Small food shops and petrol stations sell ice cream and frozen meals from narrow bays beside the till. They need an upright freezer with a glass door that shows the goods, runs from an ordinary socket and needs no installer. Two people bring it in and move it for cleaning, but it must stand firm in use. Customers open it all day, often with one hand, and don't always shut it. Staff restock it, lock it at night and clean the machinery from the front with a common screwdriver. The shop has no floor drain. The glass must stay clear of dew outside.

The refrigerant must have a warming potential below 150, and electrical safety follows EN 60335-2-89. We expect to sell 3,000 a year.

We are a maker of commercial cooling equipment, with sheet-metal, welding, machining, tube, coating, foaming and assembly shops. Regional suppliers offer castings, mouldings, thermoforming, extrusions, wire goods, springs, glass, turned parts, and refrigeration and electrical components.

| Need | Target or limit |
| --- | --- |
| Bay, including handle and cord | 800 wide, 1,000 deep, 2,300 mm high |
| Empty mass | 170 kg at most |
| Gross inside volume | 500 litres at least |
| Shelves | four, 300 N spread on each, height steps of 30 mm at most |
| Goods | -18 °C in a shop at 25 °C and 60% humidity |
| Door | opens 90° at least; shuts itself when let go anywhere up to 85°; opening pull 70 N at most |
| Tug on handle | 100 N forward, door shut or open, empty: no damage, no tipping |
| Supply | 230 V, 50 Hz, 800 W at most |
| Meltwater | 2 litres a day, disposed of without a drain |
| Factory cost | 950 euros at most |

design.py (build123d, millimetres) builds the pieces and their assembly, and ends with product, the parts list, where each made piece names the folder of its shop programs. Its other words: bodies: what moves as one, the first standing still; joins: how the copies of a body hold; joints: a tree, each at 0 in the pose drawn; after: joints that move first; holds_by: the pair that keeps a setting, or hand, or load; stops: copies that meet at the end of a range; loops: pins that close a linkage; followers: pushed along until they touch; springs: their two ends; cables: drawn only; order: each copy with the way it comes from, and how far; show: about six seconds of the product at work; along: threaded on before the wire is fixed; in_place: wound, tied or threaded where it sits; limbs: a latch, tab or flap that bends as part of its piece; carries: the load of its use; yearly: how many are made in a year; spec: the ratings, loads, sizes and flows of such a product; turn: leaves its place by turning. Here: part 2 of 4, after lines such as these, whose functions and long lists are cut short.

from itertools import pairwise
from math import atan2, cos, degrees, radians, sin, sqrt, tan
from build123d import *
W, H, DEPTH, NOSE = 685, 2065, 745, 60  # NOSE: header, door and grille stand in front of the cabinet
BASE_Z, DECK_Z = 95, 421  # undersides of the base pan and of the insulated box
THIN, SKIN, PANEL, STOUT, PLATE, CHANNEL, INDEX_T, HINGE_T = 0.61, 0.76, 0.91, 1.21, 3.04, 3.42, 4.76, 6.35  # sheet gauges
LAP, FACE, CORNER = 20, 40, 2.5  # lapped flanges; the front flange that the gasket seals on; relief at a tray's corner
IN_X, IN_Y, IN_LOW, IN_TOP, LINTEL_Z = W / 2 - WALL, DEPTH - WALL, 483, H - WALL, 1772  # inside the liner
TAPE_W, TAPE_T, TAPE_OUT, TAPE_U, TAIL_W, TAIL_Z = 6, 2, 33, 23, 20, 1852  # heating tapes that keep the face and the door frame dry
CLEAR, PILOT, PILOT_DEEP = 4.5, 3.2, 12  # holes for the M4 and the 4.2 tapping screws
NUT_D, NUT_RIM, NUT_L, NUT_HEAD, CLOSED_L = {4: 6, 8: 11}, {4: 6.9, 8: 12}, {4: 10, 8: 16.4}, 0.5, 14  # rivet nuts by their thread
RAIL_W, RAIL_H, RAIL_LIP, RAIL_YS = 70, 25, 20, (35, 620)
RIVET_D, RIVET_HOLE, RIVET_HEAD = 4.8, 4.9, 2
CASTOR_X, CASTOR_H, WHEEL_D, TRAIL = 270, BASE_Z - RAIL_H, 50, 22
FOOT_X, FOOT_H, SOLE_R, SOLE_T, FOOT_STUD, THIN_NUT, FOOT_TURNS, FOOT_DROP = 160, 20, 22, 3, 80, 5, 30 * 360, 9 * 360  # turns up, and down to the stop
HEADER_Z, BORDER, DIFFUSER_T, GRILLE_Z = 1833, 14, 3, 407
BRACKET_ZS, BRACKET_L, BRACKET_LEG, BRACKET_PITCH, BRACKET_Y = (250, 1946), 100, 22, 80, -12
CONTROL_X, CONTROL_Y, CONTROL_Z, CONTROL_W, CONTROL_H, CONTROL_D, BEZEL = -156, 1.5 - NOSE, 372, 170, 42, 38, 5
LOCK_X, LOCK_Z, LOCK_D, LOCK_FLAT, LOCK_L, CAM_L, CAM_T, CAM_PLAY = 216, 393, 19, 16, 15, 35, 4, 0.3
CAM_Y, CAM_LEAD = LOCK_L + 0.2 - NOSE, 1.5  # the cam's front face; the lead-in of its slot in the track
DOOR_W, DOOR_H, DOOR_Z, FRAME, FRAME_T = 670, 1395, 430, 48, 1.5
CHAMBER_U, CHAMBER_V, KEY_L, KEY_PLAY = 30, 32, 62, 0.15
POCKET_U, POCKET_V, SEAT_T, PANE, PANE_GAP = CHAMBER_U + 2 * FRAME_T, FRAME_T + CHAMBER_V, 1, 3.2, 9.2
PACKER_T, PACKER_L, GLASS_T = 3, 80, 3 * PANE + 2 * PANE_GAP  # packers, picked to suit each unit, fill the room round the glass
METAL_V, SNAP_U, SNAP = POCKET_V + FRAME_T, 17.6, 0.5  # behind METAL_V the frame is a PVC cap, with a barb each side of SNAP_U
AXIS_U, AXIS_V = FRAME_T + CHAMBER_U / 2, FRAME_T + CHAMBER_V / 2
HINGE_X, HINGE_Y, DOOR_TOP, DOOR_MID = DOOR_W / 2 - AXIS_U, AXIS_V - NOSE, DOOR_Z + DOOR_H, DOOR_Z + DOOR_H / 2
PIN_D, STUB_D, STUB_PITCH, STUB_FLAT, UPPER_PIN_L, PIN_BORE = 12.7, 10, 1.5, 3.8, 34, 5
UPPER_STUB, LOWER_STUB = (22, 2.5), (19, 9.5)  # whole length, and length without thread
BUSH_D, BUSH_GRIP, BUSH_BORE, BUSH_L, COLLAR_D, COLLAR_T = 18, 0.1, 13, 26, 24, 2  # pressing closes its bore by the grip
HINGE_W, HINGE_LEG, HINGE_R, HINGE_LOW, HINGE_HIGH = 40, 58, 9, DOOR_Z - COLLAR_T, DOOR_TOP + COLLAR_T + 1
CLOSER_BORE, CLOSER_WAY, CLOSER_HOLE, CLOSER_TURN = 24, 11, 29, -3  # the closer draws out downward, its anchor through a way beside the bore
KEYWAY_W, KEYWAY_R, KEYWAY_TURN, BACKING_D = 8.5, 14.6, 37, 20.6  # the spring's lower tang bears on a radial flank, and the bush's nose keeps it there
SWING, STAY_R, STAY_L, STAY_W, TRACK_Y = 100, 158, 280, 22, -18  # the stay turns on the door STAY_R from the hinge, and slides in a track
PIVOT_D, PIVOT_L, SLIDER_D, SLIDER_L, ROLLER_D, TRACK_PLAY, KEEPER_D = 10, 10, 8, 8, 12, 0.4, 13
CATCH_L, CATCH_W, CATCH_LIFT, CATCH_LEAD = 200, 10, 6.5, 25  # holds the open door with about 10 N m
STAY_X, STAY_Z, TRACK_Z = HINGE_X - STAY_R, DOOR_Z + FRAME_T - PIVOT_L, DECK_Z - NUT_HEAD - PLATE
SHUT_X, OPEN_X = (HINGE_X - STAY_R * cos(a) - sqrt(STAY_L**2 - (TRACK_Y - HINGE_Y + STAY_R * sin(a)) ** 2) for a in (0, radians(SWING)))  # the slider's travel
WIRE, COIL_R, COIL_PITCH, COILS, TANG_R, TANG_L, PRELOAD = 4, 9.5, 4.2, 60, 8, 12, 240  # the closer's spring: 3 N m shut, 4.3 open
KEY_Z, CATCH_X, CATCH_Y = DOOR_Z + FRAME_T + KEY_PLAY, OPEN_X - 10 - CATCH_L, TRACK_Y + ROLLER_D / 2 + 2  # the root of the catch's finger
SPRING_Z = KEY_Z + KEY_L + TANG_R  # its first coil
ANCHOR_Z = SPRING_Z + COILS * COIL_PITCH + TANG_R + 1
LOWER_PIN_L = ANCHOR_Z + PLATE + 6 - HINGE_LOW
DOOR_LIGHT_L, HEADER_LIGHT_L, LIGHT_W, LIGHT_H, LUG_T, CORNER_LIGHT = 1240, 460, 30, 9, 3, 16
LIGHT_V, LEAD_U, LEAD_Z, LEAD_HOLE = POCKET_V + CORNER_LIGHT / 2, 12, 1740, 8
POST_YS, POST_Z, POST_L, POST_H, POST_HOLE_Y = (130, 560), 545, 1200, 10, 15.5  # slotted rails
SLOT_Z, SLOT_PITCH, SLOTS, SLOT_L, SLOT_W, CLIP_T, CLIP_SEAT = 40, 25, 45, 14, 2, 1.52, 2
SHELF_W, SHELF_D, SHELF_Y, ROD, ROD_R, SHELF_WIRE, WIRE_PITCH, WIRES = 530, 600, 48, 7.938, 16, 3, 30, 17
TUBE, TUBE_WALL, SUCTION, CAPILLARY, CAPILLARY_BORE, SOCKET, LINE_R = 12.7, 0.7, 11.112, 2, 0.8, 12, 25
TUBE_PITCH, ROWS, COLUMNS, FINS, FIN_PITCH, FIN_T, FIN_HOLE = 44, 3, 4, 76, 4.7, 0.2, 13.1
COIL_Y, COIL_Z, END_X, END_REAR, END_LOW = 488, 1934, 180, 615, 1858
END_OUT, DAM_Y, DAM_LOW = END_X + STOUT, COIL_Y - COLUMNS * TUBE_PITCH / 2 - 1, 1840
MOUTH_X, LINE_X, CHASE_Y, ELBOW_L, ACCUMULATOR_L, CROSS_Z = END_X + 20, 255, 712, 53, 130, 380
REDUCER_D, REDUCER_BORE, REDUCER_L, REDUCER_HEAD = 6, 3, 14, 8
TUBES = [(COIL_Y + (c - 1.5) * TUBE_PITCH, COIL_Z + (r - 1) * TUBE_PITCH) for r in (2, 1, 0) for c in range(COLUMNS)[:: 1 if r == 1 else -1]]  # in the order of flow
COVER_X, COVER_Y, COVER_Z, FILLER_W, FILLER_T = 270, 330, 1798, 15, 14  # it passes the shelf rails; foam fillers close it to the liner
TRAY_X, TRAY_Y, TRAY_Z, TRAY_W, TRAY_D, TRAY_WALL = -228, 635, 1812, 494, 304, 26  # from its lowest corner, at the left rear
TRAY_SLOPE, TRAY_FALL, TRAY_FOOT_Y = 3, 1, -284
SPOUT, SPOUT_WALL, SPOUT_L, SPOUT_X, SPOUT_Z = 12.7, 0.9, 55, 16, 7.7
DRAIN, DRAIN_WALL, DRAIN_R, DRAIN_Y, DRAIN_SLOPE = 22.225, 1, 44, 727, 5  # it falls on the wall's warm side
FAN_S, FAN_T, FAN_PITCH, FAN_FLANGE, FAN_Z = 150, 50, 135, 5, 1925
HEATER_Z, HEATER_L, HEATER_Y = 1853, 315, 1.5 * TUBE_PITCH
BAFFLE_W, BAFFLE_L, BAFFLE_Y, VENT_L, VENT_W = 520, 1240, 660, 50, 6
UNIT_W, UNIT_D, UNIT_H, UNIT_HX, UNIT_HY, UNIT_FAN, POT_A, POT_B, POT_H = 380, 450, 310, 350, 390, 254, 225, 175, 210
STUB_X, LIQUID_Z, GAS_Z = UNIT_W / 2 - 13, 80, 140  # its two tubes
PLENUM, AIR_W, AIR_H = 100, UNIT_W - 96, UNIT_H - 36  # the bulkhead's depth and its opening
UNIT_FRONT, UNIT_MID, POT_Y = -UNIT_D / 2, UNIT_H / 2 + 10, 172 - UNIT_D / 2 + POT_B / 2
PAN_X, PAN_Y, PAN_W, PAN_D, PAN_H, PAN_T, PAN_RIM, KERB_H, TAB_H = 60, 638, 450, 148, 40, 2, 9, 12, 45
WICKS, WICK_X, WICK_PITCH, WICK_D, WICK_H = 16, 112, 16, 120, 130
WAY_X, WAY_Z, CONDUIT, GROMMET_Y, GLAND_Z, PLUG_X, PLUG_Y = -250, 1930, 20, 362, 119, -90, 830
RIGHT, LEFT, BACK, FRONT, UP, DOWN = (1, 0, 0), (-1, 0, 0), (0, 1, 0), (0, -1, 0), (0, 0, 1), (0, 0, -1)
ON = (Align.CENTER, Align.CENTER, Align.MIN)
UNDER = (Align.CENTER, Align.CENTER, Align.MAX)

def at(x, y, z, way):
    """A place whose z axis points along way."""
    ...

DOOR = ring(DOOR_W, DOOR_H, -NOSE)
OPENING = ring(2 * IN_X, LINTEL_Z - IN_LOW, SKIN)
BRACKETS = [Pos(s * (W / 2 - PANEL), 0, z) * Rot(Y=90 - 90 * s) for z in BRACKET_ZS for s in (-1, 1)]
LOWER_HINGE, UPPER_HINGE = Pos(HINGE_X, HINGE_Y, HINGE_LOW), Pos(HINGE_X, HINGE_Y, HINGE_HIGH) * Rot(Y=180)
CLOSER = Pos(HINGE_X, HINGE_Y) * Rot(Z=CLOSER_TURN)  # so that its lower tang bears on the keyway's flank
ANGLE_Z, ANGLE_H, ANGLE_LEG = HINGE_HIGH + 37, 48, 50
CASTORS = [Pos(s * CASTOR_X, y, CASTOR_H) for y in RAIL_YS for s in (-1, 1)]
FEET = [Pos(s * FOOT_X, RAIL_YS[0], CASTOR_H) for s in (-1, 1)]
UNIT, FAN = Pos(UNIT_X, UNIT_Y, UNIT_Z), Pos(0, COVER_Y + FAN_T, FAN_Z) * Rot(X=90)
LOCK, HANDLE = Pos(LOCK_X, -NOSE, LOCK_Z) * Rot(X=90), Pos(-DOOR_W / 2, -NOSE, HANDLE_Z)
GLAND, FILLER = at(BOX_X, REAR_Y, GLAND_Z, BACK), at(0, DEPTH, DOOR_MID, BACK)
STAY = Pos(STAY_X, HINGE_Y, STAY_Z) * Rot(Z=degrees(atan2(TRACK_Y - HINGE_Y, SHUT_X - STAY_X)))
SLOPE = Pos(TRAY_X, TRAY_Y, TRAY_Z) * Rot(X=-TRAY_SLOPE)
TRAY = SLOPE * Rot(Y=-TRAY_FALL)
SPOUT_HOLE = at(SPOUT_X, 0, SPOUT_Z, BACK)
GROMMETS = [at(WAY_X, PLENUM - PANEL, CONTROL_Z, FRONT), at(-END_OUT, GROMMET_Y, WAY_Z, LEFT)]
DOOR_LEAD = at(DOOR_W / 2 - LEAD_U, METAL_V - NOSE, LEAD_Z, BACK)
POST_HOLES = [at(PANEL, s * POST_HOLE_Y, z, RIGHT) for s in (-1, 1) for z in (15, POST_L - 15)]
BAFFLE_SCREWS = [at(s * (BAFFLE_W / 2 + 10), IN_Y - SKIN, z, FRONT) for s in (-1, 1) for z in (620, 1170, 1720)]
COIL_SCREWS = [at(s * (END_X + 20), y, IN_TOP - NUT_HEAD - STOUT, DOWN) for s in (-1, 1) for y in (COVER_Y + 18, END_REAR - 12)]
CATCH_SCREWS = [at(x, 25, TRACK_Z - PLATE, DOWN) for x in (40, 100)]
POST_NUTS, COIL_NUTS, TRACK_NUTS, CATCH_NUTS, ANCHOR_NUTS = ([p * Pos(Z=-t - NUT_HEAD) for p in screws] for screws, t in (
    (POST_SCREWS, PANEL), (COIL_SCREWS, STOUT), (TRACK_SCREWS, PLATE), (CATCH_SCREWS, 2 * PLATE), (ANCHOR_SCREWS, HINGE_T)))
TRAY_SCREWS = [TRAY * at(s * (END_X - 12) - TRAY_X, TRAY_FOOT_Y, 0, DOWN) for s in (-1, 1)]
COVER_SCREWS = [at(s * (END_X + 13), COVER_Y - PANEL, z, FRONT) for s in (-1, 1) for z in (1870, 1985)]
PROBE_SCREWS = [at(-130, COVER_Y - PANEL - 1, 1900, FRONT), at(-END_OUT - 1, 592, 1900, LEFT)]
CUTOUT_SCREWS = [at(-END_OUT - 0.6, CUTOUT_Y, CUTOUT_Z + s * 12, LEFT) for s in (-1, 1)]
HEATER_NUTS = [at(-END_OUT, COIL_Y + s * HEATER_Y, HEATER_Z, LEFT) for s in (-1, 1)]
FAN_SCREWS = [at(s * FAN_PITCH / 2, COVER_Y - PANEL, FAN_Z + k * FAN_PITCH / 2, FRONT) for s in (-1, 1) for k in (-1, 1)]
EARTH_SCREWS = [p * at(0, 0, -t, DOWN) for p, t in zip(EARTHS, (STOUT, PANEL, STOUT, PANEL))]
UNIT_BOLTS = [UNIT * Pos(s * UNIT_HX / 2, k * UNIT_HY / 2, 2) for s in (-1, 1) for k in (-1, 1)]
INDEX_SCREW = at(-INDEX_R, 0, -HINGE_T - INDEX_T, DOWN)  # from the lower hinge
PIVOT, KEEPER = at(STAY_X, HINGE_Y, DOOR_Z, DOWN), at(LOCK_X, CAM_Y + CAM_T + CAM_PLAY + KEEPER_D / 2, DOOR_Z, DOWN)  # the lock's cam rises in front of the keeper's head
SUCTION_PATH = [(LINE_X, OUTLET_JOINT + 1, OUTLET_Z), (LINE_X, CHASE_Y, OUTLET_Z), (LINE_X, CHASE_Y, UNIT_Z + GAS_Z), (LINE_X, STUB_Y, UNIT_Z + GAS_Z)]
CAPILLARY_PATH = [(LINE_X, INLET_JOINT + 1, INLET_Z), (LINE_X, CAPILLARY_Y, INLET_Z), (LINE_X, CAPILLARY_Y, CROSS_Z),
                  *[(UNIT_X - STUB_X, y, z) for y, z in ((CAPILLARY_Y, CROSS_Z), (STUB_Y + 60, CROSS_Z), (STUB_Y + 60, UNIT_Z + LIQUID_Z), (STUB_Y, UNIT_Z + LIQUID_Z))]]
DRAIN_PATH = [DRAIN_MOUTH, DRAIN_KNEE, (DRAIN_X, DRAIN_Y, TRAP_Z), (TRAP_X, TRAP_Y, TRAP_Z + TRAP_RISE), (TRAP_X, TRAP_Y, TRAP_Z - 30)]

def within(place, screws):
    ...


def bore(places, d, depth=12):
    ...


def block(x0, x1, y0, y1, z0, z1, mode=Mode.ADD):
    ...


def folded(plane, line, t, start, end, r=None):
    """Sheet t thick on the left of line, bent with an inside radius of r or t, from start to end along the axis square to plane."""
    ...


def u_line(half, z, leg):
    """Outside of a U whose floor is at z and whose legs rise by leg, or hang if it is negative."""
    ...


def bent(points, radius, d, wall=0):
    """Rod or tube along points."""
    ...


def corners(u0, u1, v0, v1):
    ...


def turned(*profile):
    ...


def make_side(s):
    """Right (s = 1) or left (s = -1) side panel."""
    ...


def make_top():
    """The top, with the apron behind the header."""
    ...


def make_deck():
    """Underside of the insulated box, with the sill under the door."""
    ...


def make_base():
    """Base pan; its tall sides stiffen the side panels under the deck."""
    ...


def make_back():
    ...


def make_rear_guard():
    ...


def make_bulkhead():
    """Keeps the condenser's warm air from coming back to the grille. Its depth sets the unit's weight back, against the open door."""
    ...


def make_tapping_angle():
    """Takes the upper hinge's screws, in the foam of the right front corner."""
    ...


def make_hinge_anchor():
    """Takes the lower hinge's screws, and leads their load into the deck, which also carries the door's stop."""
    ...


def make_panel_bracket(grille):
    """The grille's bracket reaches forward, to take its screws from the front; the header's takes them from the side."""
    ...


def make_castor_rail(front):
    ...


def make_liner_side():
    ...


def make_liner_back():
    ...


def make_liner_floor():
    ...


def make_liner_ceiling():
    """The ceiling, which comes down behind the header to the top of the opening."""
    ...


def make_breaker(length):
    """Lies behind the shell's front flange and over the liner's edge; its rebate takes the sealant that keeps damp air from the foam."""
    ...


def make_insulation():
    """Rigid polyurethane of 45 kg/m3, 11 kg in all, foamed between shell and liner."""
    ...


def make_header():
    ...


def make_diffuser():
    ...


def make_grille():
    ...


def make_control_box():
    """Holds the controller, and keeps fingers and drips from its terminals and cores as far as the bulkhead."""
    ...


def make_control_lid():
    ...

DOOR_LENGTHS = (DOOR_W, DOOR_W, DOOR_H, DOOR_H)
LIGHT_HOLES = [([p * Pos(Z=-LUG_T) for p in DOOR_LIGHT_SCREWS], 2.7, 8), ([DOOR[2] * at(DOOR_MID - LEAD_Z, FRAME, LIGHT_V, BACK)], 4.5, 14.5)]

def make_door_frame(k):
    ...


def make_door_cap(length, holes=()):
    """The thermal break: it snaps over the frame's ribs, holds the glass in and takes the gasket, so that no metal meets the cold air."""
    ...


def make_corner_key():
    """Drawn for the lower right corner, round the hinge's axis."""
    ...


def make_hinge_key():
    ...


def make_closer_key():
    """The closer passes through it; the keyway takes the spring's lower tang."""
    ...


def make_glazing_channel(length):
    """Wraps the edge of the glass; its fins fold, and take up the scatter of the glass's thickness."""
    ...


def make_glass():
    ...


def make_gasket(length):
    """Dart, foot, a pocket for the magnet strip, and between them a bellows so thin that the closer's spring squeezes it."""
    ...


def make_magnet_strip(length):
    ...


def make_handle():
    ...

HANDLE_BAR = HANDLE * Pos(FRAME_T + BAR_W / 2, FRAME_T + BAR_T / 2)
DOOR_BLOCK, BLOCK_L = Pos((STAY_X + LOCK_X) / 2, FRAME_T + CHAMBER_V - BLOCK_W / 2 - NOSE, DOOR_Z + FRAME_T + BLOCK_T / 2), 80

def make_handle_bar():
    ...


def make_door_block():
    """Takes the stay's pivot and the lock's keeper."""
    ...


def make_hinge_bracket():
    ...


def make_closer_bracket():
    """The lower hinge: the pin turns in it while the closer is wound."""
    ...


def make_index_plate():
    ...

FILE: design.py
def make_hinge_pin(length, stub, hollow=0):
    """Its shoulder is z = 0; the M10 stub has a flat. The upper pin is hollow, for the leads of light and heating tape."""
    with BuildPart() as pin:
        Cylinder(PIN_D / 2, length, align=ON)
        Cylinder(STUB_D / 2, stub, align=UNDER)
        chamfer([pin.edges().sort_by(Axis.Z)[k] for k in (0, -1)], 1)
        block(-STUB_D, STUB_D, STUB_FLAT, STUB_D, -stub, 0, Mode.SUBTRACT)
        if hollow:
            bore([Pos()], hollow, 3 * length)
    return pin.part


# bore, seat, its length, collar and its thickness, then a nose and its length
BUSH = (BUSH_BORE, BUSH_D + BUSH_GRIP, BUSH_L, COLLAR_D, COLLAR_T)

CLOSER_BUSH = (BUSH_BORE - 0.1, CLOSER_BORE - 0.1, KEY_L - TANG_L, CLOSER_HOLE - 1, KEY_Z - HINGE_LOW, BACKING_D, TANG_L)  # slips in; the spring stands on its shoulder
ROLLER = (SLIDER_D + 0.2, ROLLER_D, SLIDER_L - 1.1, ROLLER_D + 6, 0.9)  # its collar carries the stay's end


def make_bush(inside, seat, length, collar, thick, nose=0, nose_l=0):
    r, top = inside / 2, length + nose_l
    tip = [(nose / 2, length), (nose / 2, top - 1), (nose / 2 - 0.5, top)] if nose else []
    return turned((r, -thick), (collar / 2, -thick), (collar / 2, 0), (seat / 2, 0), (seat / 2, length - 1), (seat / 2 - 0.5, length), *tip, (r, top))


def make_spring_anchor():
    """Shaped to pass the closer key's bore and the way beside it."""
    with BuildPart() as anchor:
        with BuildSketch():
            r, tang = CLOSER_BORE / 2 - 0.2, Vector(COIL_R, -TANG_R).rotate(Axis.Z, CLOSER_TURN)
            Rectangle(r, CLOSER_WAY - 0.2, align=(Align.MIN, Align.MAX))
            Circle(CHAMBER_U / 2 - 0.8, mode=Mode.INTERSECT)
            Circle(r)
            Circle(PIN_D / 2 + 0.1, mode=Mode.SUBTRACT)
            SlotCenterPoint(1.2 * tang, tang, WIRE + 0.3, mode=Mode.SUBTRACT)  # notch for the spring's upper tang
        extrude(amount=PLATE)
    return anchor.part


def make_door_spring():
    """Left-handed, so that opening winds it tighter."""
    with BuildPart() as spring:
        top, leg = COILS * COIL_PITCH, TANG_R + TANG_L
        with Locations((0, 0, -WIRE / 2)):
            Cylinder(COIL_R + WIRE / 2, top + WIRE, align=ON)
            Cylinder(COIL_R - WIRE / 2, top + WIRE, align=ON, mode=Mode.SUBTRACT)
        for z, s in ((0, -1), (top, 1)):
            add(bent([(COIL_R, -s * TANG_R, z + s * leg), (COIL_R, -s * TANG_R, z), (COIL_R, s * 0.01, z)], TANG_R, WIRE - 0.02))
    return spring.part


def make_stay():
    with BuildPart() as stay:
        with BuildSketch():
            SlotCenterPoint((STAY_L / 2, 0), (STAY_L, 0), STAY_W)
            Circle(PIVOT_D / 2 + 0.15, mode=Mode.SUBTRACT)
        extrude(amount=HINGE_T)
        bore([Pos(X=STAY_L)], 6, 20)
    return stay.part


def make_track():
    """Under the deck. The end of its slot stops the door, and its lobe backs the lock's cam just below the keeper."""
    with BuildPart() as track:
        left, lobe, right, front, rear = SHUT_X - 20, LOCK_X - 38, LOCK_X + 20, TRACK_Y - 15, 38
        start, end = SHUT_X - 3, OPEN_X - TRACK_PLAY / 2
        with BuildSketch(Plane.XY.offset(TRACK_Z)) as outline:
            Polygon((left, front), (lobe, front), (lobe, 4 - NOSE), (right, 4 - NOSE), (right, rear), (left, rear))
            fillet(outline.vertices(), 5)
            SlotCenterPoint(((start + end) / 2, TRACK_Y), (end, TRACK_Y), ROLLER_D + TRACK_PLAY, mode=Mode.SUBTRACT)
            near, far = CAM_Y - CAM_PLAY, CAM_Y + CAM_T + 2  # the cam enters at the wide end, and a ramp leads it home
            Polygon((lobe + 8, near - CAM_LEAD), (LOCK_X - 20, near - CAM_LEAD), (LOCK_X - 8, near), (right - 10, near), (right - 10, far), (lobe + 8, far), mode=Mode.SUBTRACT)
        extrude(amount=PLATE)
        bore(TRACK_NUTS + CATCH_NUTS, CLEAR)
    return track.part


def make_catch():
    """A spring finger under the track. The roller rides over its nose, whose flank of 45 degrees then holds the door at its stop."""
    with BuildPart() as catch:
        rise, tip, rear = CATCH_LIFT + 2, CATCH_X + CATCH_L, CATCH_Y + CATCH_W
        nose = [(tip - rise / tan(radians(CATCH_LEAD)), CATCH_Y), (tip, CATCH_Y - rise), (tip + rise, CATCH_Y), (tip + 14, CATCH_Y)]
        with BuildSketch(Plane.XY.offset(TRACK_Z)) as outline:
            Polygon((CATCH_X - 24, CATCH_Y), *nose, (tip + 14, rear), (CATCH_X - 4, rear), (CATCH_X - 4, 13), (tip - 8, 13), (tip - 8, 37), (CATCH_X - 24, 37))
            fillet(outline.vertices().group_by(Axis.X)[1], 6)
            fillet([v for v in outline.vertices() if abs(v.X - CATCH_X) > 5], 2)
        extrude(amount=-PLATE)
        bore(CATCH_SCREWS, CLEAR)
    return catch.part

# ---------------------------------------------------------------- shelves
def make_shelf_rail():
    with BuildPart() as rail:
        crown = POST_H - PANEL
        add(folded(Plane.XY, [(0, 21), (0, 8), (crown, 8), (crown, -8), (0, -8), (0, -21)], PANEL, 0, POST_L))
        with BuildSketch(Plane.YZ.offset(crown)):
            with Locations(*[(0, SLOT_Z + SLOT_L / 2 + k * SLOT_PITCH) for k in range(SLOTS)]):
                SlotOverall(SLOT_L, SLOT_W, rotation=90)
        extrude(amount=PANEL, mode=Mode.SUBTRACT)
        bore(POST_HOLES, CLEAR)
    return rail.part


CLIP_R, CLIP_GAP = 0.8, 1.6
CLIP = [(-5, -5), (-CLIP_GAP, -5), (-CLIP_GAP, 0), (0, 0), (0, -10), (4, -10), (19, -1), (19, 9), (15.5, 9), (15.5, CLIP_SEAT), (6, CLIP_SEAT), (6, 5.5), (-5, 5.5)]


def make_shelf_clip():
    """Hook, neck, a heel on the rail's face, and a cradle for the shelf's rod, whose horn stops a cross bar."""
    with BuildPart() as clip:
        with BuildSketch(Plane.XZ) as outline:
            Polygon(CLIP)
            fillet([v for v in outline.vertices() if abs(v.Y) > CLIP_R], CLIP_R)
        extrude(amount=CLIP_T / 2, both=True)
    return clip.part


SHELF_X, BAR_L, WIRE_L = (SHELF_W - ROD) / 2, SHELF_W - 2 * ROD, SHELF_D + 6
SHELF_PATH = [(0.2, SHELF_D, 0), (SHELF_X, SHELF_D, 0), (SHELF_X, 0, 0), (-SHELF_X, 0, 0), (-SHELF_X, SHELF_D, 0), (-0.2, SHELF_D, 0)]  # butt welded at the back, where the weld is drawn as a gap


def make_shelf_frame():
    return bent(SHELF_PATH, ROD_R, ROD)


def make_rod(d, length):
    with BuildPart() as rod:
        Cylinder(d / 2, length)
    return rod.part


def make_price_strip():
    """Snaps over the shelf's front rod and the ends of its wires; a ticket slides in behind its lips."""
    with BuildPart() as strip:
        r, t, top, low = ROD / 2, 1.5, ROD / 2 + SHELF_WIRE, -13.5
        lip = [(-2, t), (-2, -2), (-1, -2), (-1, 0), (0, 0)]
        with BuildSketch(Plane.YZ):
            Polygon((8, top), (8, top + 0.5), (4, top + t), *[(y - r - t, top + z) for y, z in lip], *[(y - r - t, low + t - z) for y, z in lip[::-1]],
                    (-r, low), (-r, -r - t), (5.5, -r - t), (5.5, -r), (2.4, 0.6 - r), (2.4, -r), (-r, -r), (-r, top))
        extrude(amount=SHELF_X - ROD_R, both=True)
    return strip.part


# ---------------------------------------------------------------- evaporator, air path and drain
FIN_X = -((FINS - 1) * FIN_PITCH + FIN_T) / 2


def make_fins():
    """Plates along z; each has a drawn collar round each tube, which reaches the next plate."""
    with BuildPart() as fins:
        w, h = COLUMNS * TUBE_PITCH, ROWS * TUBE_PITCH
        with BuildSketch(*[Plane.XY.offset(k * FIN_PITCH) for k in range(FINS)]):
            Rectangle(w, h)
            with GridLocations(TUBE_PITCH, TUBE_PITCH, COLUMNS, ROWS):
                Circle(FIN_HOLE / 2, mode=Mode.SUBTRACT)
        extrude(amount=FIN_T)
        with BuildSketch():
            with GridLocations(TUBE_PITCH, TUBE_PITCH, COLUMNS, ROWS):
                Circle(FIN_HOLE / 2 + FIN_T)
                Circle(FIN_HOLE / 2, mode=Mode.SUBTRACT)
        extrude(amount=-2 * FIN_X)
    return fins.part


def u_path(leg):
    return [(leg, -TUBE_PITCH / 2, 0), (-TUBE_PITCH / 2, -TUBE_PITCH / 2, 0), (-TUBE_PITCH / 2, TUBE_PITCH / 2, 0), (leg, TUBE_PITCH / 2, 0)]


HAIRPIN_X, BEND_L = -END_X - 10, SOCKET + 6
ELBOW_PATH = [(MOUTH_X - SOCKET, 0, 0), (LINE_X, 0, 0), (LINE_X, ELBOW_L, 0)]


def make_hairpin():
    """Laced with 0.4 of play, then expanded into the collars and belled for the return bends."""
    with BuildPart() as hairpin:
        r, length, metal = TUBE / 2, MOUTH_X - HAIRPIN_X, TUBE_WALL * (TUBE - TUBE_WALL)
        bell = sqrt((r + 0.07) ** 2 + metal)
        outside = [(r, 3), (FIN_HOLE / 2, 7), (FIN_HOLE / 2, length - SOCKET - 5), (bell, length - SOCKET - 1), (bell, length)]
        add(bent(u_path(3), TUBE_PITCH / 2, TUBE, TUBE_WALL))
        with Locations(*[at(0, s * TUBE_PITCH / 2, 0, RIGHT) for s in (-1, 1)]):
            add(turned(*outside, *[(sqrt(a**2 - metal), z) for a, z in outside[::-1]]))
    return hairpin.part


def make_return_bend():
    return bent(u_path(BEND_L), TUBE_PITCH / 2, TUBE, TUBE_WALL)


def make_elbow():
    return bent(ELBOW_PATH, TUBE_PITCH / 2, TUBE, TUBE_WALL)


def u_places(x, way, first):
    """Places of the U tubes that join each second pair of TUBES; their legs point along way."""
    pairs = zip(TUBES[first::2], TUBES[first + 1::2])
    return [Location(Plane((x, (a[0] + b[0]) / 2, (a[1] + b[1]) / 2), way, UP if a[1] == b[1] else BACK)) for a, b in pairs]


def make_reducer():
    """Its head is brazed into the inlet elbow, and its stub takes the capillary's coupling."""
    r = REDUCER_BORE / 2
    return turned((r, -REDUCER_L), (REDUCER_D / 2, -REDUCER_L), (REDUCER_D / 2, 0), (SUCTION / 2, 0), (SUCTION / 2, REDUCER_HEAD), (r, REDUCER_HEAD))


def tray_low(x):
    """Height of the drip tray's underside over SLOPE."""
    return (x - TRAY_X) * tan(radians(TRAY_FALL))


def make_end_plate(s):
    """The drip tray slides into the hook at its rear, and is screwed to the foot at its front."""
    with BuildPart() as plate:
        add(folded(Plane.XZ, [(s * (END_X + 30), IN_TOP - NUT_HEAD), (s * END_X, IN_TOP - NUT_HEAD), (s * END_X, END_LOW)][::s], STOUT, COVER_Y + 4, END_REAR))
        add(folded(Plane.XY, [(s * END_X, END_REAR), (s * END_X, COVER_Y), (s * (END_X + 24), COVER_Y)][::s], STOUT, END_LOW, IN_TOP - 4))
        foot = [(s * x - TRAY_X, tray_low(s * x) + PANEL) for x in (END_X - 22, END_OUT)] + [(s * END_OUT - TRAY_X, 60)]
        add(SLOPE * folded(Plane.XZ, foot[::s], STOUT, TRAY_FOOT_Y - 12, TRAY_FOOT_Y + 12))
        with BuildSketch(Plane(SLOPE * Location(Plane.YZ.offset(s * END_X - TRAY_X)))):
            front, over = TRAY_FOOT_Y + 14, TRAY_WALL + 3
            skirt = [(front, 70), (front, 2.5), (-42, 2.5), (-42, over), (1.5, over), (1.5, 0), (-11, 0), (-16, -3), (-16, -7), (16, -7), (16, 70)]
            Polygon([(y, z + tray_low(s * END_X)) for y, z in skirt])
        extrude(amount=STOUT, dir=(s, 0, 0))
        bore([at(s * END_X, y, z, RIGHT) for y, z in TUBES], FIN_HOLE)
        bore(COIL_SCREWS + EARTH_SCREWS[2:3], CLEAR)
        bore(COVER_SCREWS + PROBE_SCREWS[1:] + TRAY_SCREWS, PILOT)
        bore(HEATER_NUTS, 14.5)
        bore(CUTOUT_SCREWS, 2.2)
        bore(GROMMETS[1:], CONDUIT)
    return plate.part


def make_air_dam():
    """Keeps the air from passing under the fins; its edge follows the tray, and water runs under it."""
    with BuildPart() as dam:
        add(folded(Plane.XY, u_line(END_X, DAM_Y, -LAP), PANEL, DAM_LOW, COIL_Z - ROWS * TUBE_PITCH / 2 + 2))
        x, z = END_X - 3, TRAY_Z + (TRAY_Y - DAM_Y) * tan(radians(TRAY_SLOPE)) + 3
        with BuildSketch(Plane.XZ.offset(-DAM_Y)):
            Polygon((-x, z + tray_low(-x)), (x, z + tray_low(x)), (x, DAM_LOW), (-x, DAM_LOW))
        extrude(amount=PANEL)
    return dam.part


def make_drip_tray(drilled=True):
    """It falls to the rear and to the left, where the spout leaves."""
    with BuildPart() as tray:
        add(folded(Plane.YZ, [(PANEL - TRAY_D, -10), (PANEL - TRAY_D, 0), (0, 0), (0, TRAY_WALL)], PANEL, 3, TRAY_W - 3))
        add(Pos(X=TRAY_W / 2) * folded(Plane.XZ, u_line(TRAY_W / 2, 0, 18), PANEL, 3 - TRAY_D, -3))
        bore(within(TRAY, TRAY_SCREWS), CLEAR)
        if drilled:
            bore([SPOUT_HOLE], SPOUT + 0.1, 4)
    return tray.part


def make_spout():
    return turned(*corners(SPOUT / 2 - SPOUT_WALL, SPOUT / 2, -SPOUT_L / 2, SPOUT_L / 2))


def make_fan_cover():
    """Fan guard in front; its floor closes the air path under the drip tray, and lies on the baffle's edge."""
    with BuildPart() as cover:
        y, rear = COVER_Y - PANEL, IN_Y - 2
        add(folded(Plane.YZ, [(y, IN_TOP - 1), (y, COVER_Z), (rear, COVER_Z)], PANEL, 3 - COVER_X, COVER_X - 3))
        add(folded(Plane.XZ, u_line(COVER_X, COVER_Z, FILLER_W), PANEL, y + 3, rear))
        add(folded(Plane.XY, u_line(COVER_X, y, FILLER_W), PANEL, COVER_Z + FILLER_W + 2, IN_TOP - 1))
        block(5 - BAFFLE_W / 2, BAFFLE_W / 2 - 5, BAFFLE_Y + 3, IN_Y, COVER_Z, COVER_Z + PANEL, Mode.SUBTRACT)  # the duct's mouth
        with BuildSketch(Plane.XZ.offset(-y)):
            for z in range(-60, 61, 10):
                reach = round(sqrt(70**2 - z**2))
                with Locations(*[(s * (reach + 2) / 2, FAN_Z + z) for s in (-1, 1)]):
                    SlotOverall(reach - 2, 6)
        extrude(amount=-PANEL, mode=Mode.SUBTRACT)
        bore(COVER_SCREWS + FAN_SCREWS + EARTH_SCREWS[3:], CLEAR)
        bore(PROBE_SCREWS[:1], PILOT)
    return cover.part


BAFFLE_VENTS = (6, 9, 75, 137.5)  # columns, rows and their pitches


def make_air_baffle():
    with BuildPart() as baffle:
        x, y = BAFFLE_W / 2, BAFFLE_Y + SKIN
        add(folded(Plane.XY, [(x + 18, IN_Y), (x, IN_Y), (x, y), (-x, y), (-x, IN_Y), (-x - 18, IN_Y)], SKIN, COVER_Z - BAFFLE_L, COVER_Z))
        with BuildSketch(Plane.XZ.offset(-BAFFLE_Y)):
            with Locations((0, COVER_Z - BAFFLE_L / 2)), GridLocations(*BAFFLE_VENTS[2:], *BAFFLE_VENTS[:2]):
                SlotOverall(VENT_L, VENT_W)
        extrude(amount=-SKIN, mode=Mode.SUBTRACT)
        bore(BAFFLE_SCREWS, CLEAR)
    return baffle.part


def pan_body(inset):
    """What the pan's outside holds, or with inset its inside."""
    with BuildPart() as body:
        with BuildSketch(Plane.XY.offset(inset)):
            RectangleRounded(PAN_W - 2 * inset, PAN_D - 2 * inset, 16 - inset)
        extrude(amount=PAN_H - inset, taper=-4)
        fillet(body.edges().group_by(Axis.Z)[0], 8 - inset)
    return body.part


def make_condensate_pan():
    """Holds 2.4 litres and the wicks, in the condenser's warm air."""
    with BuildPart() as pan:
        add(pan_body(0))
        with BuildSketch(Plane.XY.offset(PAN_H)):
            Rectangle(PAN_W + 2 * PAN_RIM, PAN_D + 2 * PAN_RIM)
        extrude(amount=-PAN_T)
        add(pan_body(PAN_T), mode=Mode.SUBTRACT)
    return pan.part


def make_suction_line():
    return bent(SUCTION_PATH, LINE_R, SUCTION, TUBE_WALL)


def make_capillary():
    return bent(CAPILLARY_PATH, LINE_R, CAPILLARY, (CAPILLARY - CAPILLARY_BORE) / 2)


def make_drain_tube():
    return bent(DRAIN_PATH, DRAIN_R, DRAIN, DRAIN_WALL)


# ---------------------------------------------------------------- bought parts
def make_screw(d, length, head, high, key=0):
    """Pan head with a cross recess, or with a hexagon socket of size key."""
    with BuildPart() as screw:
        Cylinder(head / 2, high, align=ON)
        fillet(screw.edges().sort_by(Axis.Z)[-1], high * (0.1 if high >= d else 0.5))
        Cylinder(d / 2, length, align=UNDER)
        with BuildSketch(Plane.XY.offset(high)):
            if key:
                RegularPolygon(key / 2, 6, major_radius=False)
            else:
                Rectangle(head / 2, head / 8)
                Rectangle(head / 8, head / 2)
        extrude(amount=-high / 2, mode=Mode.SUBTRACT)
    return screw.part


def make_nut(d, flats, high):
    with BuildPart() as nut:
        with BuildSketch():
            RegularPolygon(flats / 2, 6, major_radius=False)
            Circle(d / 2, mode=Mode.SUBTRACT)
        extrude(amount=high)
    return nut.part


def make_shoulder_screw(d, length, shoulder, long, head, high, key):
    with BuildPart() as screw:
        add(make_screw(d, long + length, head, high, key))
        Cylinder(shoulder / 2, long, align=UNDER)
    return screw.part


def make_rivet_nut(d, closed=False):  # without the collar that setting folds behind the sheet
    r, rim = NUT_D[d] / 2, NUT_RIM[d] / 2
    end = [(d / 2, 1.5 - CLOSED_L), (0, 1.5 - CLOSED_L), (0, -CLOSED_L), (r, -CLOSED_L)] if closed else [(d / 2, -NUT_L[d]), (r, -NUT_L[d])]
    return turned(*end, (r, 0), (rim, 0), (rim, NUT_HEAD), (d / 2, NUT_HEAD))


def make_blind_rivet():
    r, grip = RIVET_D / 2, STOUT + CHANNEL
    return turned((0, RIVET_HEAD), (2, RIVET_HEAD), (5, 0.7), (5, 0), (r, 0), (r, -grip), (3.5, -grip), (3.5, -grip - 3), (r, -grip - 5), (0, -grip - 5))


def make_loop(w, h, wide, thick):
    """Tape laid round a rectangle of w by h, with its face on y = 0."""
    with BuildPart() as loop:
        with BuildSketch(Plane.XZ):
            Rectangle(w, h)
            Rectangle(w - 2 * wide, h - 2 * wide, mode=Mode.SUBTRACT)
        extrude(amount=-thick)
    return loop.part


def make_face_heater():
    with BuildPart() as heater:
        with Locations((0, 0, (IN_LOW + LINTEL_Z) / 2)):
            add(make_loop(2 * (IN_X + TAPE_OUT), LINTEL_Z - IN_LOW + 2 * TAPE_OUT, TAPE_W, TAPE_T))
        block(-TAIL_W / 2, TAIL_W / 2, 0, TAPE_T, LINTEL_Z + TAPE_OUT, TAIL_Z + TAIL_W / 2)
    return heater.part


def make_drain_heater():
    """Tape along the tray's gutter, with a tail through the spout into the drain."""
    with BuildPart() as heater:
        x, z = SPOUT_X - TAPE_W / 2, SPOUT_Z - 4.4
        block(x, TRAY_W - 15, -22, TAPE_W - 22, PANEL, PANEL + TAPE_T)
        add(folded(Plane.YZ, [(-22, PANEL), (-13, PANEL), (-5, z), (SPOUT_L + 6, z)], TAPE_T, x, x + TAPE_W))
    return heater.part


def make_cover_filler():
    """Stuck on the liner; the air probe's lead passes over its upper end."""
    with BuildPart() as filler:
        block(-FILLER_T / 2, FILLER_T / 2, COVER_Y, COVER_Y + FILLER_W, COVER_Z, IN_TOP - 5)
        block(-FILLER_T / 2, FILLER_T / 2, COVER_Y, IN_Y, COVER_Z, COVER_Z + FILLER_W)
    return filler.part


def make_wicks():
    """Plates that draw the water up into the air stream, slotted into two ties."""
    with BuildPart() as wicks:
        with GridLocations(WICK_PITCH, 1, WICKS, 1):
            Box(1.5, WICK_D, WICK_H, align=ON)
        with GridLocations(1, WICK_D / 2, 1, 2):
            Box(WICKS * WICK_PITCH, 1.5, 30, align=ON)
    return wicks.part


def make_coupling(a, b):
    """Joins a tube of diameter a to one of b without a flame; drawn with its rings pressed home."""
    out, stop = max(a, b) / 2 + 3, min(a, b) / 2 - 0.5
    return turned((a / 2, -SOCKET), (out, -SOCKET), (out, -4), (out - 1.5, -4), (out - 1.5, 4), (out, 4), (out, SOCKET),
                  (b / 2, SOCKET), (b / 2, 1), (stop, 1), (stop, -1), (a / 2, -1))


def make_cable_tie():
    """Hangs from its mount, round the cores under the deck."""
    with BuildPart() as tie:
        drop = DECK_Z - CONTROL_Z + 8.5
        with BuildSketch(Plane.XZ):
            with Locations((0, -drop / 2 - 0.5)):
                SlotOverall(drop - 1, 17, rotation=90)
                SlotOverall(drop - 3, 15, rotation=90, mode=Mode.SUBTRACT)
        extrude(amount=2.4, both=True)
        Box(28, 28, 3, align=UNDER)
    return tie.part


def make_castor_head():
    return turned((0, 15), (5, 15), (5, 0), (19, 0), (20, -1), (20, -5), (6, -5), (6, -8.4), (8.5, -8.4), (8.5, -10.4), (0, -10.4))


WHEEL = Pos(0, -TRAIL, WHEEL_D / 2 - CASTOR_H) * Rot(Y=90)


def make_castor_fork():
    with BuildPart() as fork:
        add(turned((6.1, -5.2), (20, -5.2), (20, -8.2), (6.1, -8.2)))
        with BuildSketch(Plane.YZ.offset(13), Plane.YZ.offset(-15.5)):
            Polygon((12, -7), (-12, -7), (-TRAIL - 9, WHEEL.position.Z), (-TRAIL + 8, WHEEL.position.Z - 4))
            with Locations((-TRAIL, WHEEL.position.Z)):
                Circle(9.5)
        extrude(amount=2.5)
        with Locations(WHEEL):
            Cylinder(4, 37)
    return fork.part


def make_castor_wheel():
    with BuildPart() as wheel:
        with Locations(WHEEL):
            Cylinder(WHEEL_D / 2, 25)
        fillet(wheel.edges().filter_by(GeomType.CIRCLE), 4)
        bore([WHEEL], 8.2, 30)
    return wheel.part


def make_foot():
    with BuildPart() as foot:
        with Locations((0, 0, SOLE_T / 2 - CASTOR_H)):
            Cylinder(24, FOOT_H - SOLE_T / 2 - 6, align=ON)
            fillet(foot.edges().sort_by(Axis.Z)[-1], 6)
            Cylinder(5, FOOT_H - SOLE_T / 2 + FOOT_STUD, align=ON)
            Cylinder(SOLE_R, SOLE_T, mode=Mode.SUBTRACT)  # the rubber sole is let in by half
        with BuildSketch(Plane.XY.offset(FOOT_H - CASTOR_H)):  # for a 13 spanner
            RegularPolygon(6.5, 6, major_radius=False)
        extrude(amount=-6)
    return foot.part


def make_lock_barrel():
    with BuildPart() as barrel:
        Cylinder(LOCK_D / 2, LOCK_L, align=UNDER)
        Box(LOCK_FLAT, LOCK_D, 2 * LOCK_L, mode=Mode.INTERSECT)
        Cylinder(11.5, 2.5, align=ON)
        chamfer(barrel.edges().group_by(Axis.Z)[-1], 1)
        bore([Pos()], 13.1, 3 * LOCK_L)
    return barrel.part


def make_lock_plug():
    with BuildPart() as plug:
        with Locations((0, 0, 2.5)):
            Cylinder(6.5, LOCK_L + 2.7, align=UNDER)
            Box(2.3, 7.8, 2 * LOCK_L, mode=Mode.SUBTRACT)
    return plug.part


def make_lock_cam():
    with BuildPart() as cam:
        with BuildSketch(Plane.XY.offset(-NOSE - CAM_Y)):
            with Locations((4 - CAM_L / 2, 0)):
                RectangleRounded(CAM_L + 8, 16, 4)
        extrude(amount=-CAM_T)
    return cam.part

def make_controller():
    with BuildPart() as controller:
        with BuildSketch():
            RectangleRounded(CONTROL_W + 2 * BEZEL, CONTROL_H + 2 * BEZEL, 3)
        extrude(amount=4)
        block(-40, 40, -12, 12, 3.5, 4, Mode.SUBTRACT)  # display
        with GridLocations(124, 1, 2, 1), GridLocations(20, 20, 2, 2):  # keys
            Box(14, 12, 9.4)
        Box(CONTROL_W, CONTROL_H, CONTROL_D, align=UNDER)
        for s in (-1, 1):  # spring clips
            x = s * CONTROL_W / 2
            block(x - s * 1.2, x - s * 3, -8, 8, -22, -PANEL, Mode.SUBTRACT)
            with BuildSketch(Plane.XZ):
                Polygon((x, -PANEL), (x + s * 0.8, -PANEL), (x, -7))
            extrude(amount=6, both=True)
    return controller.part


def make_case(length, width, high, hole=CLEAR):
    """A light bar, driver or box, with a screw lug at each end."""
    with BuildPart() as case:
        Box(length, width, high, align=ON)
        fillet(case.faces().sort_by(Axis.Z)[-1].edges(), 2)
        Box(length + 23, 12, LUG_T, align=ON)
        bore([Pos(X=s * (length / 2 + 7)) for s in (-1, 1)], hole)
    return case.part


def make_door_light():
    """A corner profile on the cap's inner edge; its face looks in at the goods at 45 degrees."""
    with BuildPart() as light:
        half = CORNER_LIGHT / 2
        with BuildSketch(Plane.YZ):
            Polygon((0, -half), (CORNER_LIGHT, -half), (CORNER_LIGHT, LUG_T - half), (LUG_T, half), (0, half))
        extrude(amount=DOOR_LIGHT_L / 2, both=True)
        Box(DOOR_LIGHT_L + 23, LUG_T, 12, align=(Align.CENTER, Align.MIN, Align.CENTER))
        bore([at(s * (DOOR_LIGHT_L / 2 + 7), 0, 0, BACK) for s in (-1, 1)], 4)
    return light.part


def make_fan_frame():
    with BuildPart() as frame:
        with BuildSketch(Plane.XY, Plane.XY.offset(FAN_T - FAN_FLANGE)):
            RectangleRounded(FAN_S, FAN_S, 6)
            with GridLocations(FAN_PITCH, FAN_PITCH, 2, 2):
                Circle(CLEAR / 2, mode=Mode.SUBTRACT)
        extrude(amount=FAN_FLANGE)
        Cylinder(FAN_S / 2 - 0.2, FAN_T, align=ON)
        bore([Pos()], FAN_S - 6, 2 * FAN_T)
        Cylinder(32, 5, align=ON)  # motor, on its struts
        Cylinder(3, 30, align=ON)
        with PolarLocations(FAN_S / 4 - 1, 3):
            Box(FAN_S / 2 - 2, 5, 5, align=ON)
    return frame.part


def make_impeller(d, hub, deep):
    """Turning clockwise as seen from the front, it blows rearward."""
    with BuildPart() as rotor:
        with PolarLocations(d / 4 + 8, 5):
            Box(d / 2 - 16, 1.6 * deep, 1.5, rotation=(-32, 0, 0))
        Cylinder(d / 2, 2 * deep, mode=Mode.INTERSECT)
        Cylinder(hub / 2, deep)
        bore([Pos()], 6.2, 2 * deep)
    return rotor.part


def make_heater():
    """Four legs under the fins keep its sheath at about 300 C, well short of lighting propane."""
    with BuildPart() as heater:
        half = [(-34, HEATER_Y), (HEATER_L, HEATER_Y), (HEATER_L, TUBE_PITCH / 2), (20, TUBE_PITCH / 2)]
        add(bent([(x, -y, 0) for x, y in half] + [(x, y, 0) for x, y in half[::-1]], TUBE_PITCH / 2, 8.5))
        for s in (-1, 1):  # M14 glands
            add(at(0, s * HEATER_Y, 0, RIGHT) * turned((0, -15), (7, -15), (7, 0), (10.5, 0), (10.5, 5), (0, 5)))
    return heater.part


def make_cutout():
    with BuildPart() as cutout:
        with BuildSketch():
            SlotOverall(32, 9)
        extrude(amount=0.6)
        Cylinder(8, 11, align=ON)
        with GridLocations(12, 1, 2, 1):  # tabs
            Box(0.8, 6.3, 20, align=ON)
        bore([Pos(X=x) for x in (-12, 12)], 3.4)
    return cutout.part


def make_lug(barrel):
    """A ring terminal, or a probe in one."""
    with BuildPart() as lug:
        Cylinder(4.5, 1, align=ON)
        block(-2, 2, 0, 8, 0, 1)
        block(-2.5, 2.5, 7, 7 + barrel, 0, 5)
        bore([Pos()], CLEAR)
    return lug.part


def make_grommet(hole, t):
    r = hole / 2
    return turned((r - 2, 2), (r + 2, 2), (r + 2, 0), (r, 0), (r, -t), (r + 1, -t), (r - 0.5, -t - 3), (r - 2, -t - 3))


def make_fill_plug():
    return turned((0, 1.5), (17.5, 1.5), (17.5, 0), (15, 0), (15, -THIN), (15.5, -THIN), (14.5, -4), (13.8, -4), (13.8, 0), (0, 0))


def make_gland():
    return turned((4.2, -8), (8, -8), (8, 0), (10.5, 0), (10.5, 19), (7.6, 25), (4.2, 25))


def make_plug():
    with BuildPart() as plug:
        add(turned((0, 0), (18.4, 0), (18.4, 17.5), (19.75, 17.5), (19.75, 21.5), (9, 38), (6, 62), (0, 62)))
        with GridLocations(1, 19, 1, 2):
            Cylinder(2.4, 19, align=UNDER)
    return plug.part


def make_accumulator():
    a, b, end = TUBE / 2 + 0.05, SUCTION / 2 - 1, ACCUMULATOR_L
    inside = [(a, 0), (a, SOCKET + 2), (13, 30), (13, end - 30), (b, end - SOCKET - 2), (b, end)]
    return turned(*inside, *[(r + 1, z) for r, z in inside[::-1]])


def make_unit_frame():
    with BuildPart() as frame:
        x = UNIT_W / 2
        block(30 - x, x - 30, UNIT_FRONT, -UNIT_FRONT, 18, 20)
        for s in (-1, 1):  # feet
            block(s * (x - 32), s * (x - 30), UNIT_FRONT, -UNIT_FRONT, 0, 20)
            block(s * (x - 32), s * x, UNIT_FRONT, -UNIT_FRONT, 0, 2)
        bore(within(UNIT, UNIT_BOLTS), 8.5)
        block(40 - x, x - 40, UNIT_FRONT, UNIT_FRONT + 88, 20, UNIT_H)  # condenser and shroud
        block(41.5 - x, x - 41.5, UNIT_FRONT + 68, UNIT_FRONT + 86.5, 21.5, UNIT_H - 1.5, Mode.SUBTRACT)
        with Locations((0, UNIT_FRONT + 34, UNIT_MID)), GridLocations(10, 1, 28, 1):
            Box(7, 70, AIR_H, mode=Mode.SUBTRACT)
        with Locations(at(0, UNIT_FRONT + 100.5, UNIT_MID, BACK)):
            Cylinder(UNIT_FAN / 2 + 5.5, 28)
            Cylinder(UNIT_FAN / 2 + 4, 32, mode=Mode.SUBTRACT)
        with Locations(*[Pos(0, UNIT_FRONT + 116, UNIT_MID) * Rot(Y=a) for a in (-45, 45)]):  # motor bracket
            Box(UNIT_FAN + 10, 3, 14)
        add(at(0, UNIT_FRONT, UNIT_MID, BACK) * turned((0, 87), (3, 87), (3, 114.5), (38, 114.5), (38, 159.5), (0, 159.5)))
    return frame.part


def make_compressor():
    with BuildPart() as compressor:
        with BuildSketch(Plane((0, POT_Y, 36))):
            Ellipse(POT_A / 2, POT_B / 2)
        extrude(amount=POT_H)
        fillet(compressor.edges().filter_by(GeomType.ELLIPSE), 30)
        with Locations((0, POT_Y, 34.5)):  # foot plate on rubber feet
            Box(POT_A - 10, POT_B - 10, 3.2)
            with GridLocations(POT_A - 32, POT_B - 32, 2, 2):
                Cylinder(10, 14.5, align=UNDER)
        block(-31, 31, POT_Y + POT_B / 2 - 14, POT_Y + POT_B / 2 + 26, 132, 188)  # terminal box
        add(bent([(-POT_A / 4, POT_Y, 190), (-POT_A / 4, POT_Y + 110, 190), (-POT_A / 4, POT_Y + 110, 230)], 12, 6.4))  # charging tube, pinched shut
    return compressor.part


def make_unit_pipes():
    with BuildPart() as pipes:
        x, y, back = STUB_X, UNIT_FRONT + 38, -UNIT_FRONT
        add(bent([(-POT_A / 2, POT_Y, 130), (-x, POT_Y, 130), (-x, y, 130), (40 - UNIT_W / 2, y, 130)], 12, 6.4))  # hot gas
        add(bent([(40 - UNIT_W / 2, y, LIQUID_Z), (-x, y, LIQUID_Z), (-x, back, LIQUID_Z)], 12, 6.4))  # liquid
        with Locations(at(-x, POT_Y - 20, LIQUID_Z, BACK)):  # drier
            Cylinder(10, 90)
        bore([at(-x, back, LIQUID_Z, BACK)], CAPILLARY + 0.1, 4 * SOCKET)  # closed round the capillary
        add(bent([(POT_A / 2, POT_Y, GAS_Z), (x, POT_Y, GAS_Z), (x, back, GAS_Z)], 12, 9.5, TUBE_WALL))  # suction
    return pipes.part


if __name__ == "__main__":
    screw, m4_screw, m4_nut = make_screw(4.2, 9.5, 8, 3.5), make_screw(4, 12, 8, 3.1), make_nut(4, 7, 5)
    small_screw, long_screw, axis = make_screw(3.5, 9.5, 6.6, 2.9), make_screw(4, 16, 8, 3.1), Pos(HINGE_X, HINGE_Y)
    keys = [Pos(s * HINGE_X, HINGE_Y, z) * Rot(X=flip) * Rot(Z=90 - 90 * s) for s in (1, -1) for z, flip in ((2 * DOOR_MID - KEY_Z, 180), (KEY_Z, 0))]

    def many(places, piece):
        return [place * piece for place in places]

    assembly = Compound(children=[
        make_base(),  # Base pan-1
        make_side(-1),  # Left side-1
        make_side(1),  # Right side-1
        make_deck(),  # Deck-1
        make_top(),  # Top-1
        make_back(),  # Back-1
        make_rear_guard(),  # Rear guard-1
        make_bulkhead(),  # Bulkhead-1
        Pos(Z=ANGLE_Z) * make_tapping_angle(),  # Tapping angle-1
        make_hinge_anchor(),  # Hinge anchor-1
        *many(BRACKETS[:2], make_panel_bracket(True)),  # Grille bracket
        *many(BRACKETS[2:], make_panel_bracket(False)),  # Header bracket
        *many([Pos(X=-IN_X - SKIN), Pos(X=IN_X)], make_liner_side()),  # Liner side
        make_liner_back(),  # Liner back-1
        make_liner_floor(),  # Liner floor-1
        make_liner_ceiling(),  # Liner ceiling-1
        *many(OPENING[:2], make_breaker(2 * IN_X)),  # Short breaker
        *many(OPENING[2:], make_breaker(LINTEL_Z - IN_LOW)),  # Long breaker
        Pos(Y=SKIN) * make_face_heater(),  # Face heater-1
        make_insulation(),  # Insulation-1
        FILLER * make_fill_plug(),  # Fill plug-1
        Pos(0, RAIL_YS[0], CASTOR_H) * make_castor_rail(True),  # Front castor rail-1
        Pos(0, RAIL_YS[1], CASTOR_H) * make_castor_rail(False),  # Rear castor rail-1
        *many([p * Pos(Z=CHANNEL) for p in CASTORS + FEET], make_nut(10, 17, 8)),  # Rail weld nut
        *many(CASTORS, make_castor_head()),  # Castor head
        *many(CASTORS, make_castor_fork()),  # Castor fork
        *many(CASTORS, make_castor_wheel()),  # Castor wheel
        *many(FEET, make_foot()),  # Levelling foot
        *many(FEET, turned(*corners(0, SOLE_R, -CASTOR_H, SOLE_T - CASTOR_H))),  # Foot sole
        *many([p * Pos(Z=-THIN_NUT) for p in FEET], make_nut(10, 16, THIN_NUT)),  # Foot nut
        *many([p * Pos(Z=CHANNEL + 8 + FOOT_DROP / 360 * 1.5) for p in FEET], make_nut(10, 16, THIN_NUT)),  # Foot stop
        make_header(),  # Header-1
        Pos(0, PANEL - NOSE, (HEADER_Z + H) / 2) * make_diffuser(),  # Diffuser-1
        Pos(Z=BRACKET_ZS[1]) * Rot(X=90) * make_case(HEADER_LIGHT_L, LIGHT_W, LIGHT_H),  # Header light-1
        make_grille(),  # Grille-1
        make_control_box(),  # Control box-1
        make_control_lid(),  # Control lid-1
        Pos(CONTROL_X, CONTROL_Y, CONTROL_Z) * Rot(X=90) * make_controller(),  # Controller-1
        LOCK * make_lock_barrel(),  # Lock barrel-1
        LOCK * make_lock_plug(),  # Lock plug-1
        LOCK * make_lock_cam(),  # Lock cam-1
        LOCK * Pos(Z=-PANEL - 3) * make_nut(LOCK_D, 22, 3),  # Lock nut-1
        DOOR[0] * make_door_frame(0),  # Top rail-1
        DOOR[1] * make_door_frame(1),  # Bottom rail-1
        DOOR[2] * make_door_frame(2),  # Hinge stile-1
        DOOR[3] * make_door_frame(3),  # Handle stile-1
        *many(DOOR[:2], make_door_cap(DOOR_W)),  # Rail cap
        DOOR[2] * make_door_cap(DOOR_H, LIGHT_HOLES),  # Hinge cap-1
        DOOR[3] * make_door_cap(DOOR_H),  # Handle cap-1
        keys[0] * make_hinge_key(),  # Hinge key-1
        keys[1] * make_closer_key(),  # Closer key-1
        *many(keys[2:], make_corner_key()),  # Corner key
        Pos(0, HINGE_Y, DOOR_MID) * make_glass(),  # Glass-1
        *many([p * Pos(s * (length / 2 - 120), POCKET_U + PACKER_T / 2, AXIS_V) for p, length in zip(DOOR, DOOR_LENGTHS) for s in (-1, 1)], Box(PACKER_L, PACKER_T, GLASS_T)),  # Glazing packer
        *many(DOOR[:2], make_glazing_channel(DOOR_W)),  # Short glazing channel
        *many(DOOR[2:], make_glazing_channel(DOOR_H)),  # Long glazing channel
        *many(DOOR[:2], make_gasket(DOOR_W)),  # Short gasket
        *many(DOOR[2:], make_gasket(DOOR_H)),  # Long gasket
        *many(DOOR[:2], make_magnet_strip(DOOR_W)),  # Short magnet strip
        *many(DOOR[2:], make_magnet_strip(DOOR_H)),  # Long magnet strip
        HANDLE * make_handle(),  # Handle-1
        HANDLE_BAR * make_handle_bar(),  # Handle bar-1
        DOOR_BLOCK * make_door_block(),  # Door block-1
        Pos(0, METAL_V - NOSE, DOOR_MID) * make_loop(DOOR_W - 2 * TAPE_U, DOOR_H - 2 * TAPE_U, TAPE_W, TAPE_T),  # Door heater-1
        DOOR[2] * Pos(0, FRAME, LIGHT_V) * make_door_light(),  # Door light-1
        DOOR_LEAD * make_grommet(LEAD_HOLE, FRAME_T),  # Door grommet-1
        UPPER_HINGE * make_hinge_bracket(),  # Hinge bracket-1
        UPPER_HINGE * make_hinge_pin(UPPER_PIN_L, UPPER_STUB[0], PIN_BORE),  # Upper pin-1
        UPPER_HINGE * at(0, 0, -HINGE_T, DOWN) * make_nut(STUB_D, 16, 11.4),  # Pin nut-1
        axis * Pos(Z=DOOR_TOP) * Rot(X=180) * make_bush(*BUSH),  # Bush-1
        LOWER_HINGE * make_closer_bracket(),  # Closer bracket-1
        LOWER_HINGE * make_hinge_pin(LOWER_PIN_L, LOWER_STUB[0]),  # Lower pin-1
        LOWER_HINGE * Pos(Z=-HINGE_T - INDEX_T) * make_index_plate(),  # Index plate-1
        LOWER_HINGE * INDEX_SCREW * make_screw(4, 10, 7, 4, 3),  # Index screw-1
        LOWER_HINGE * at(0, 0, -HINGE_T - INDEX_T, DOWN) * make_nut(STUB_D, 16, THIN_NUT),  # Closer nut-1
        axis * Pos(Z=KEY_Z) * make_bush(*CLOSER_BUSH),  # Closer bush-1
        CLOSER * Pos(Z=SPRING_Z) * make_door_spring(),  # Door spring-1
        axis * Pos(Z=ANCHOR_Z) * make_spring_anchor(),  # Spring anchor-1
        STAY * make_stay(),  # Stay-1
        STAY * Pos(Z=HINGE_T) * turned(*corners(5.25, 10, 0, 1.6)),  # Stay washer-1
        make_track(),  # Track-1
        make_catch(),  # Catch-1
        at(SHUT_X, TRACK_Y, TRACK_Z + PLATE, DOWN) * make_bush(*ROLLER),  # Roller-1

        at(STAY_X, HINGE_Y, STAY_Z, DOWN) * make_shoulder_screw(8, 13, PIVOT_D, PIVOT_L, 16, 7, 5),  # Pivot screw-1

        at(SHUT_X, TRACK_Y, STAY_Z - SLIDER_L, DOWN) * make_shoulder_screw(6, 6, SLIDER_D, SLIDER_L, 13, 3.1, 4),  # Slider screw-1
        KEEPER * make_screw(8, 12, KEEPER_D, 8, 6),  # Keeper screw-1
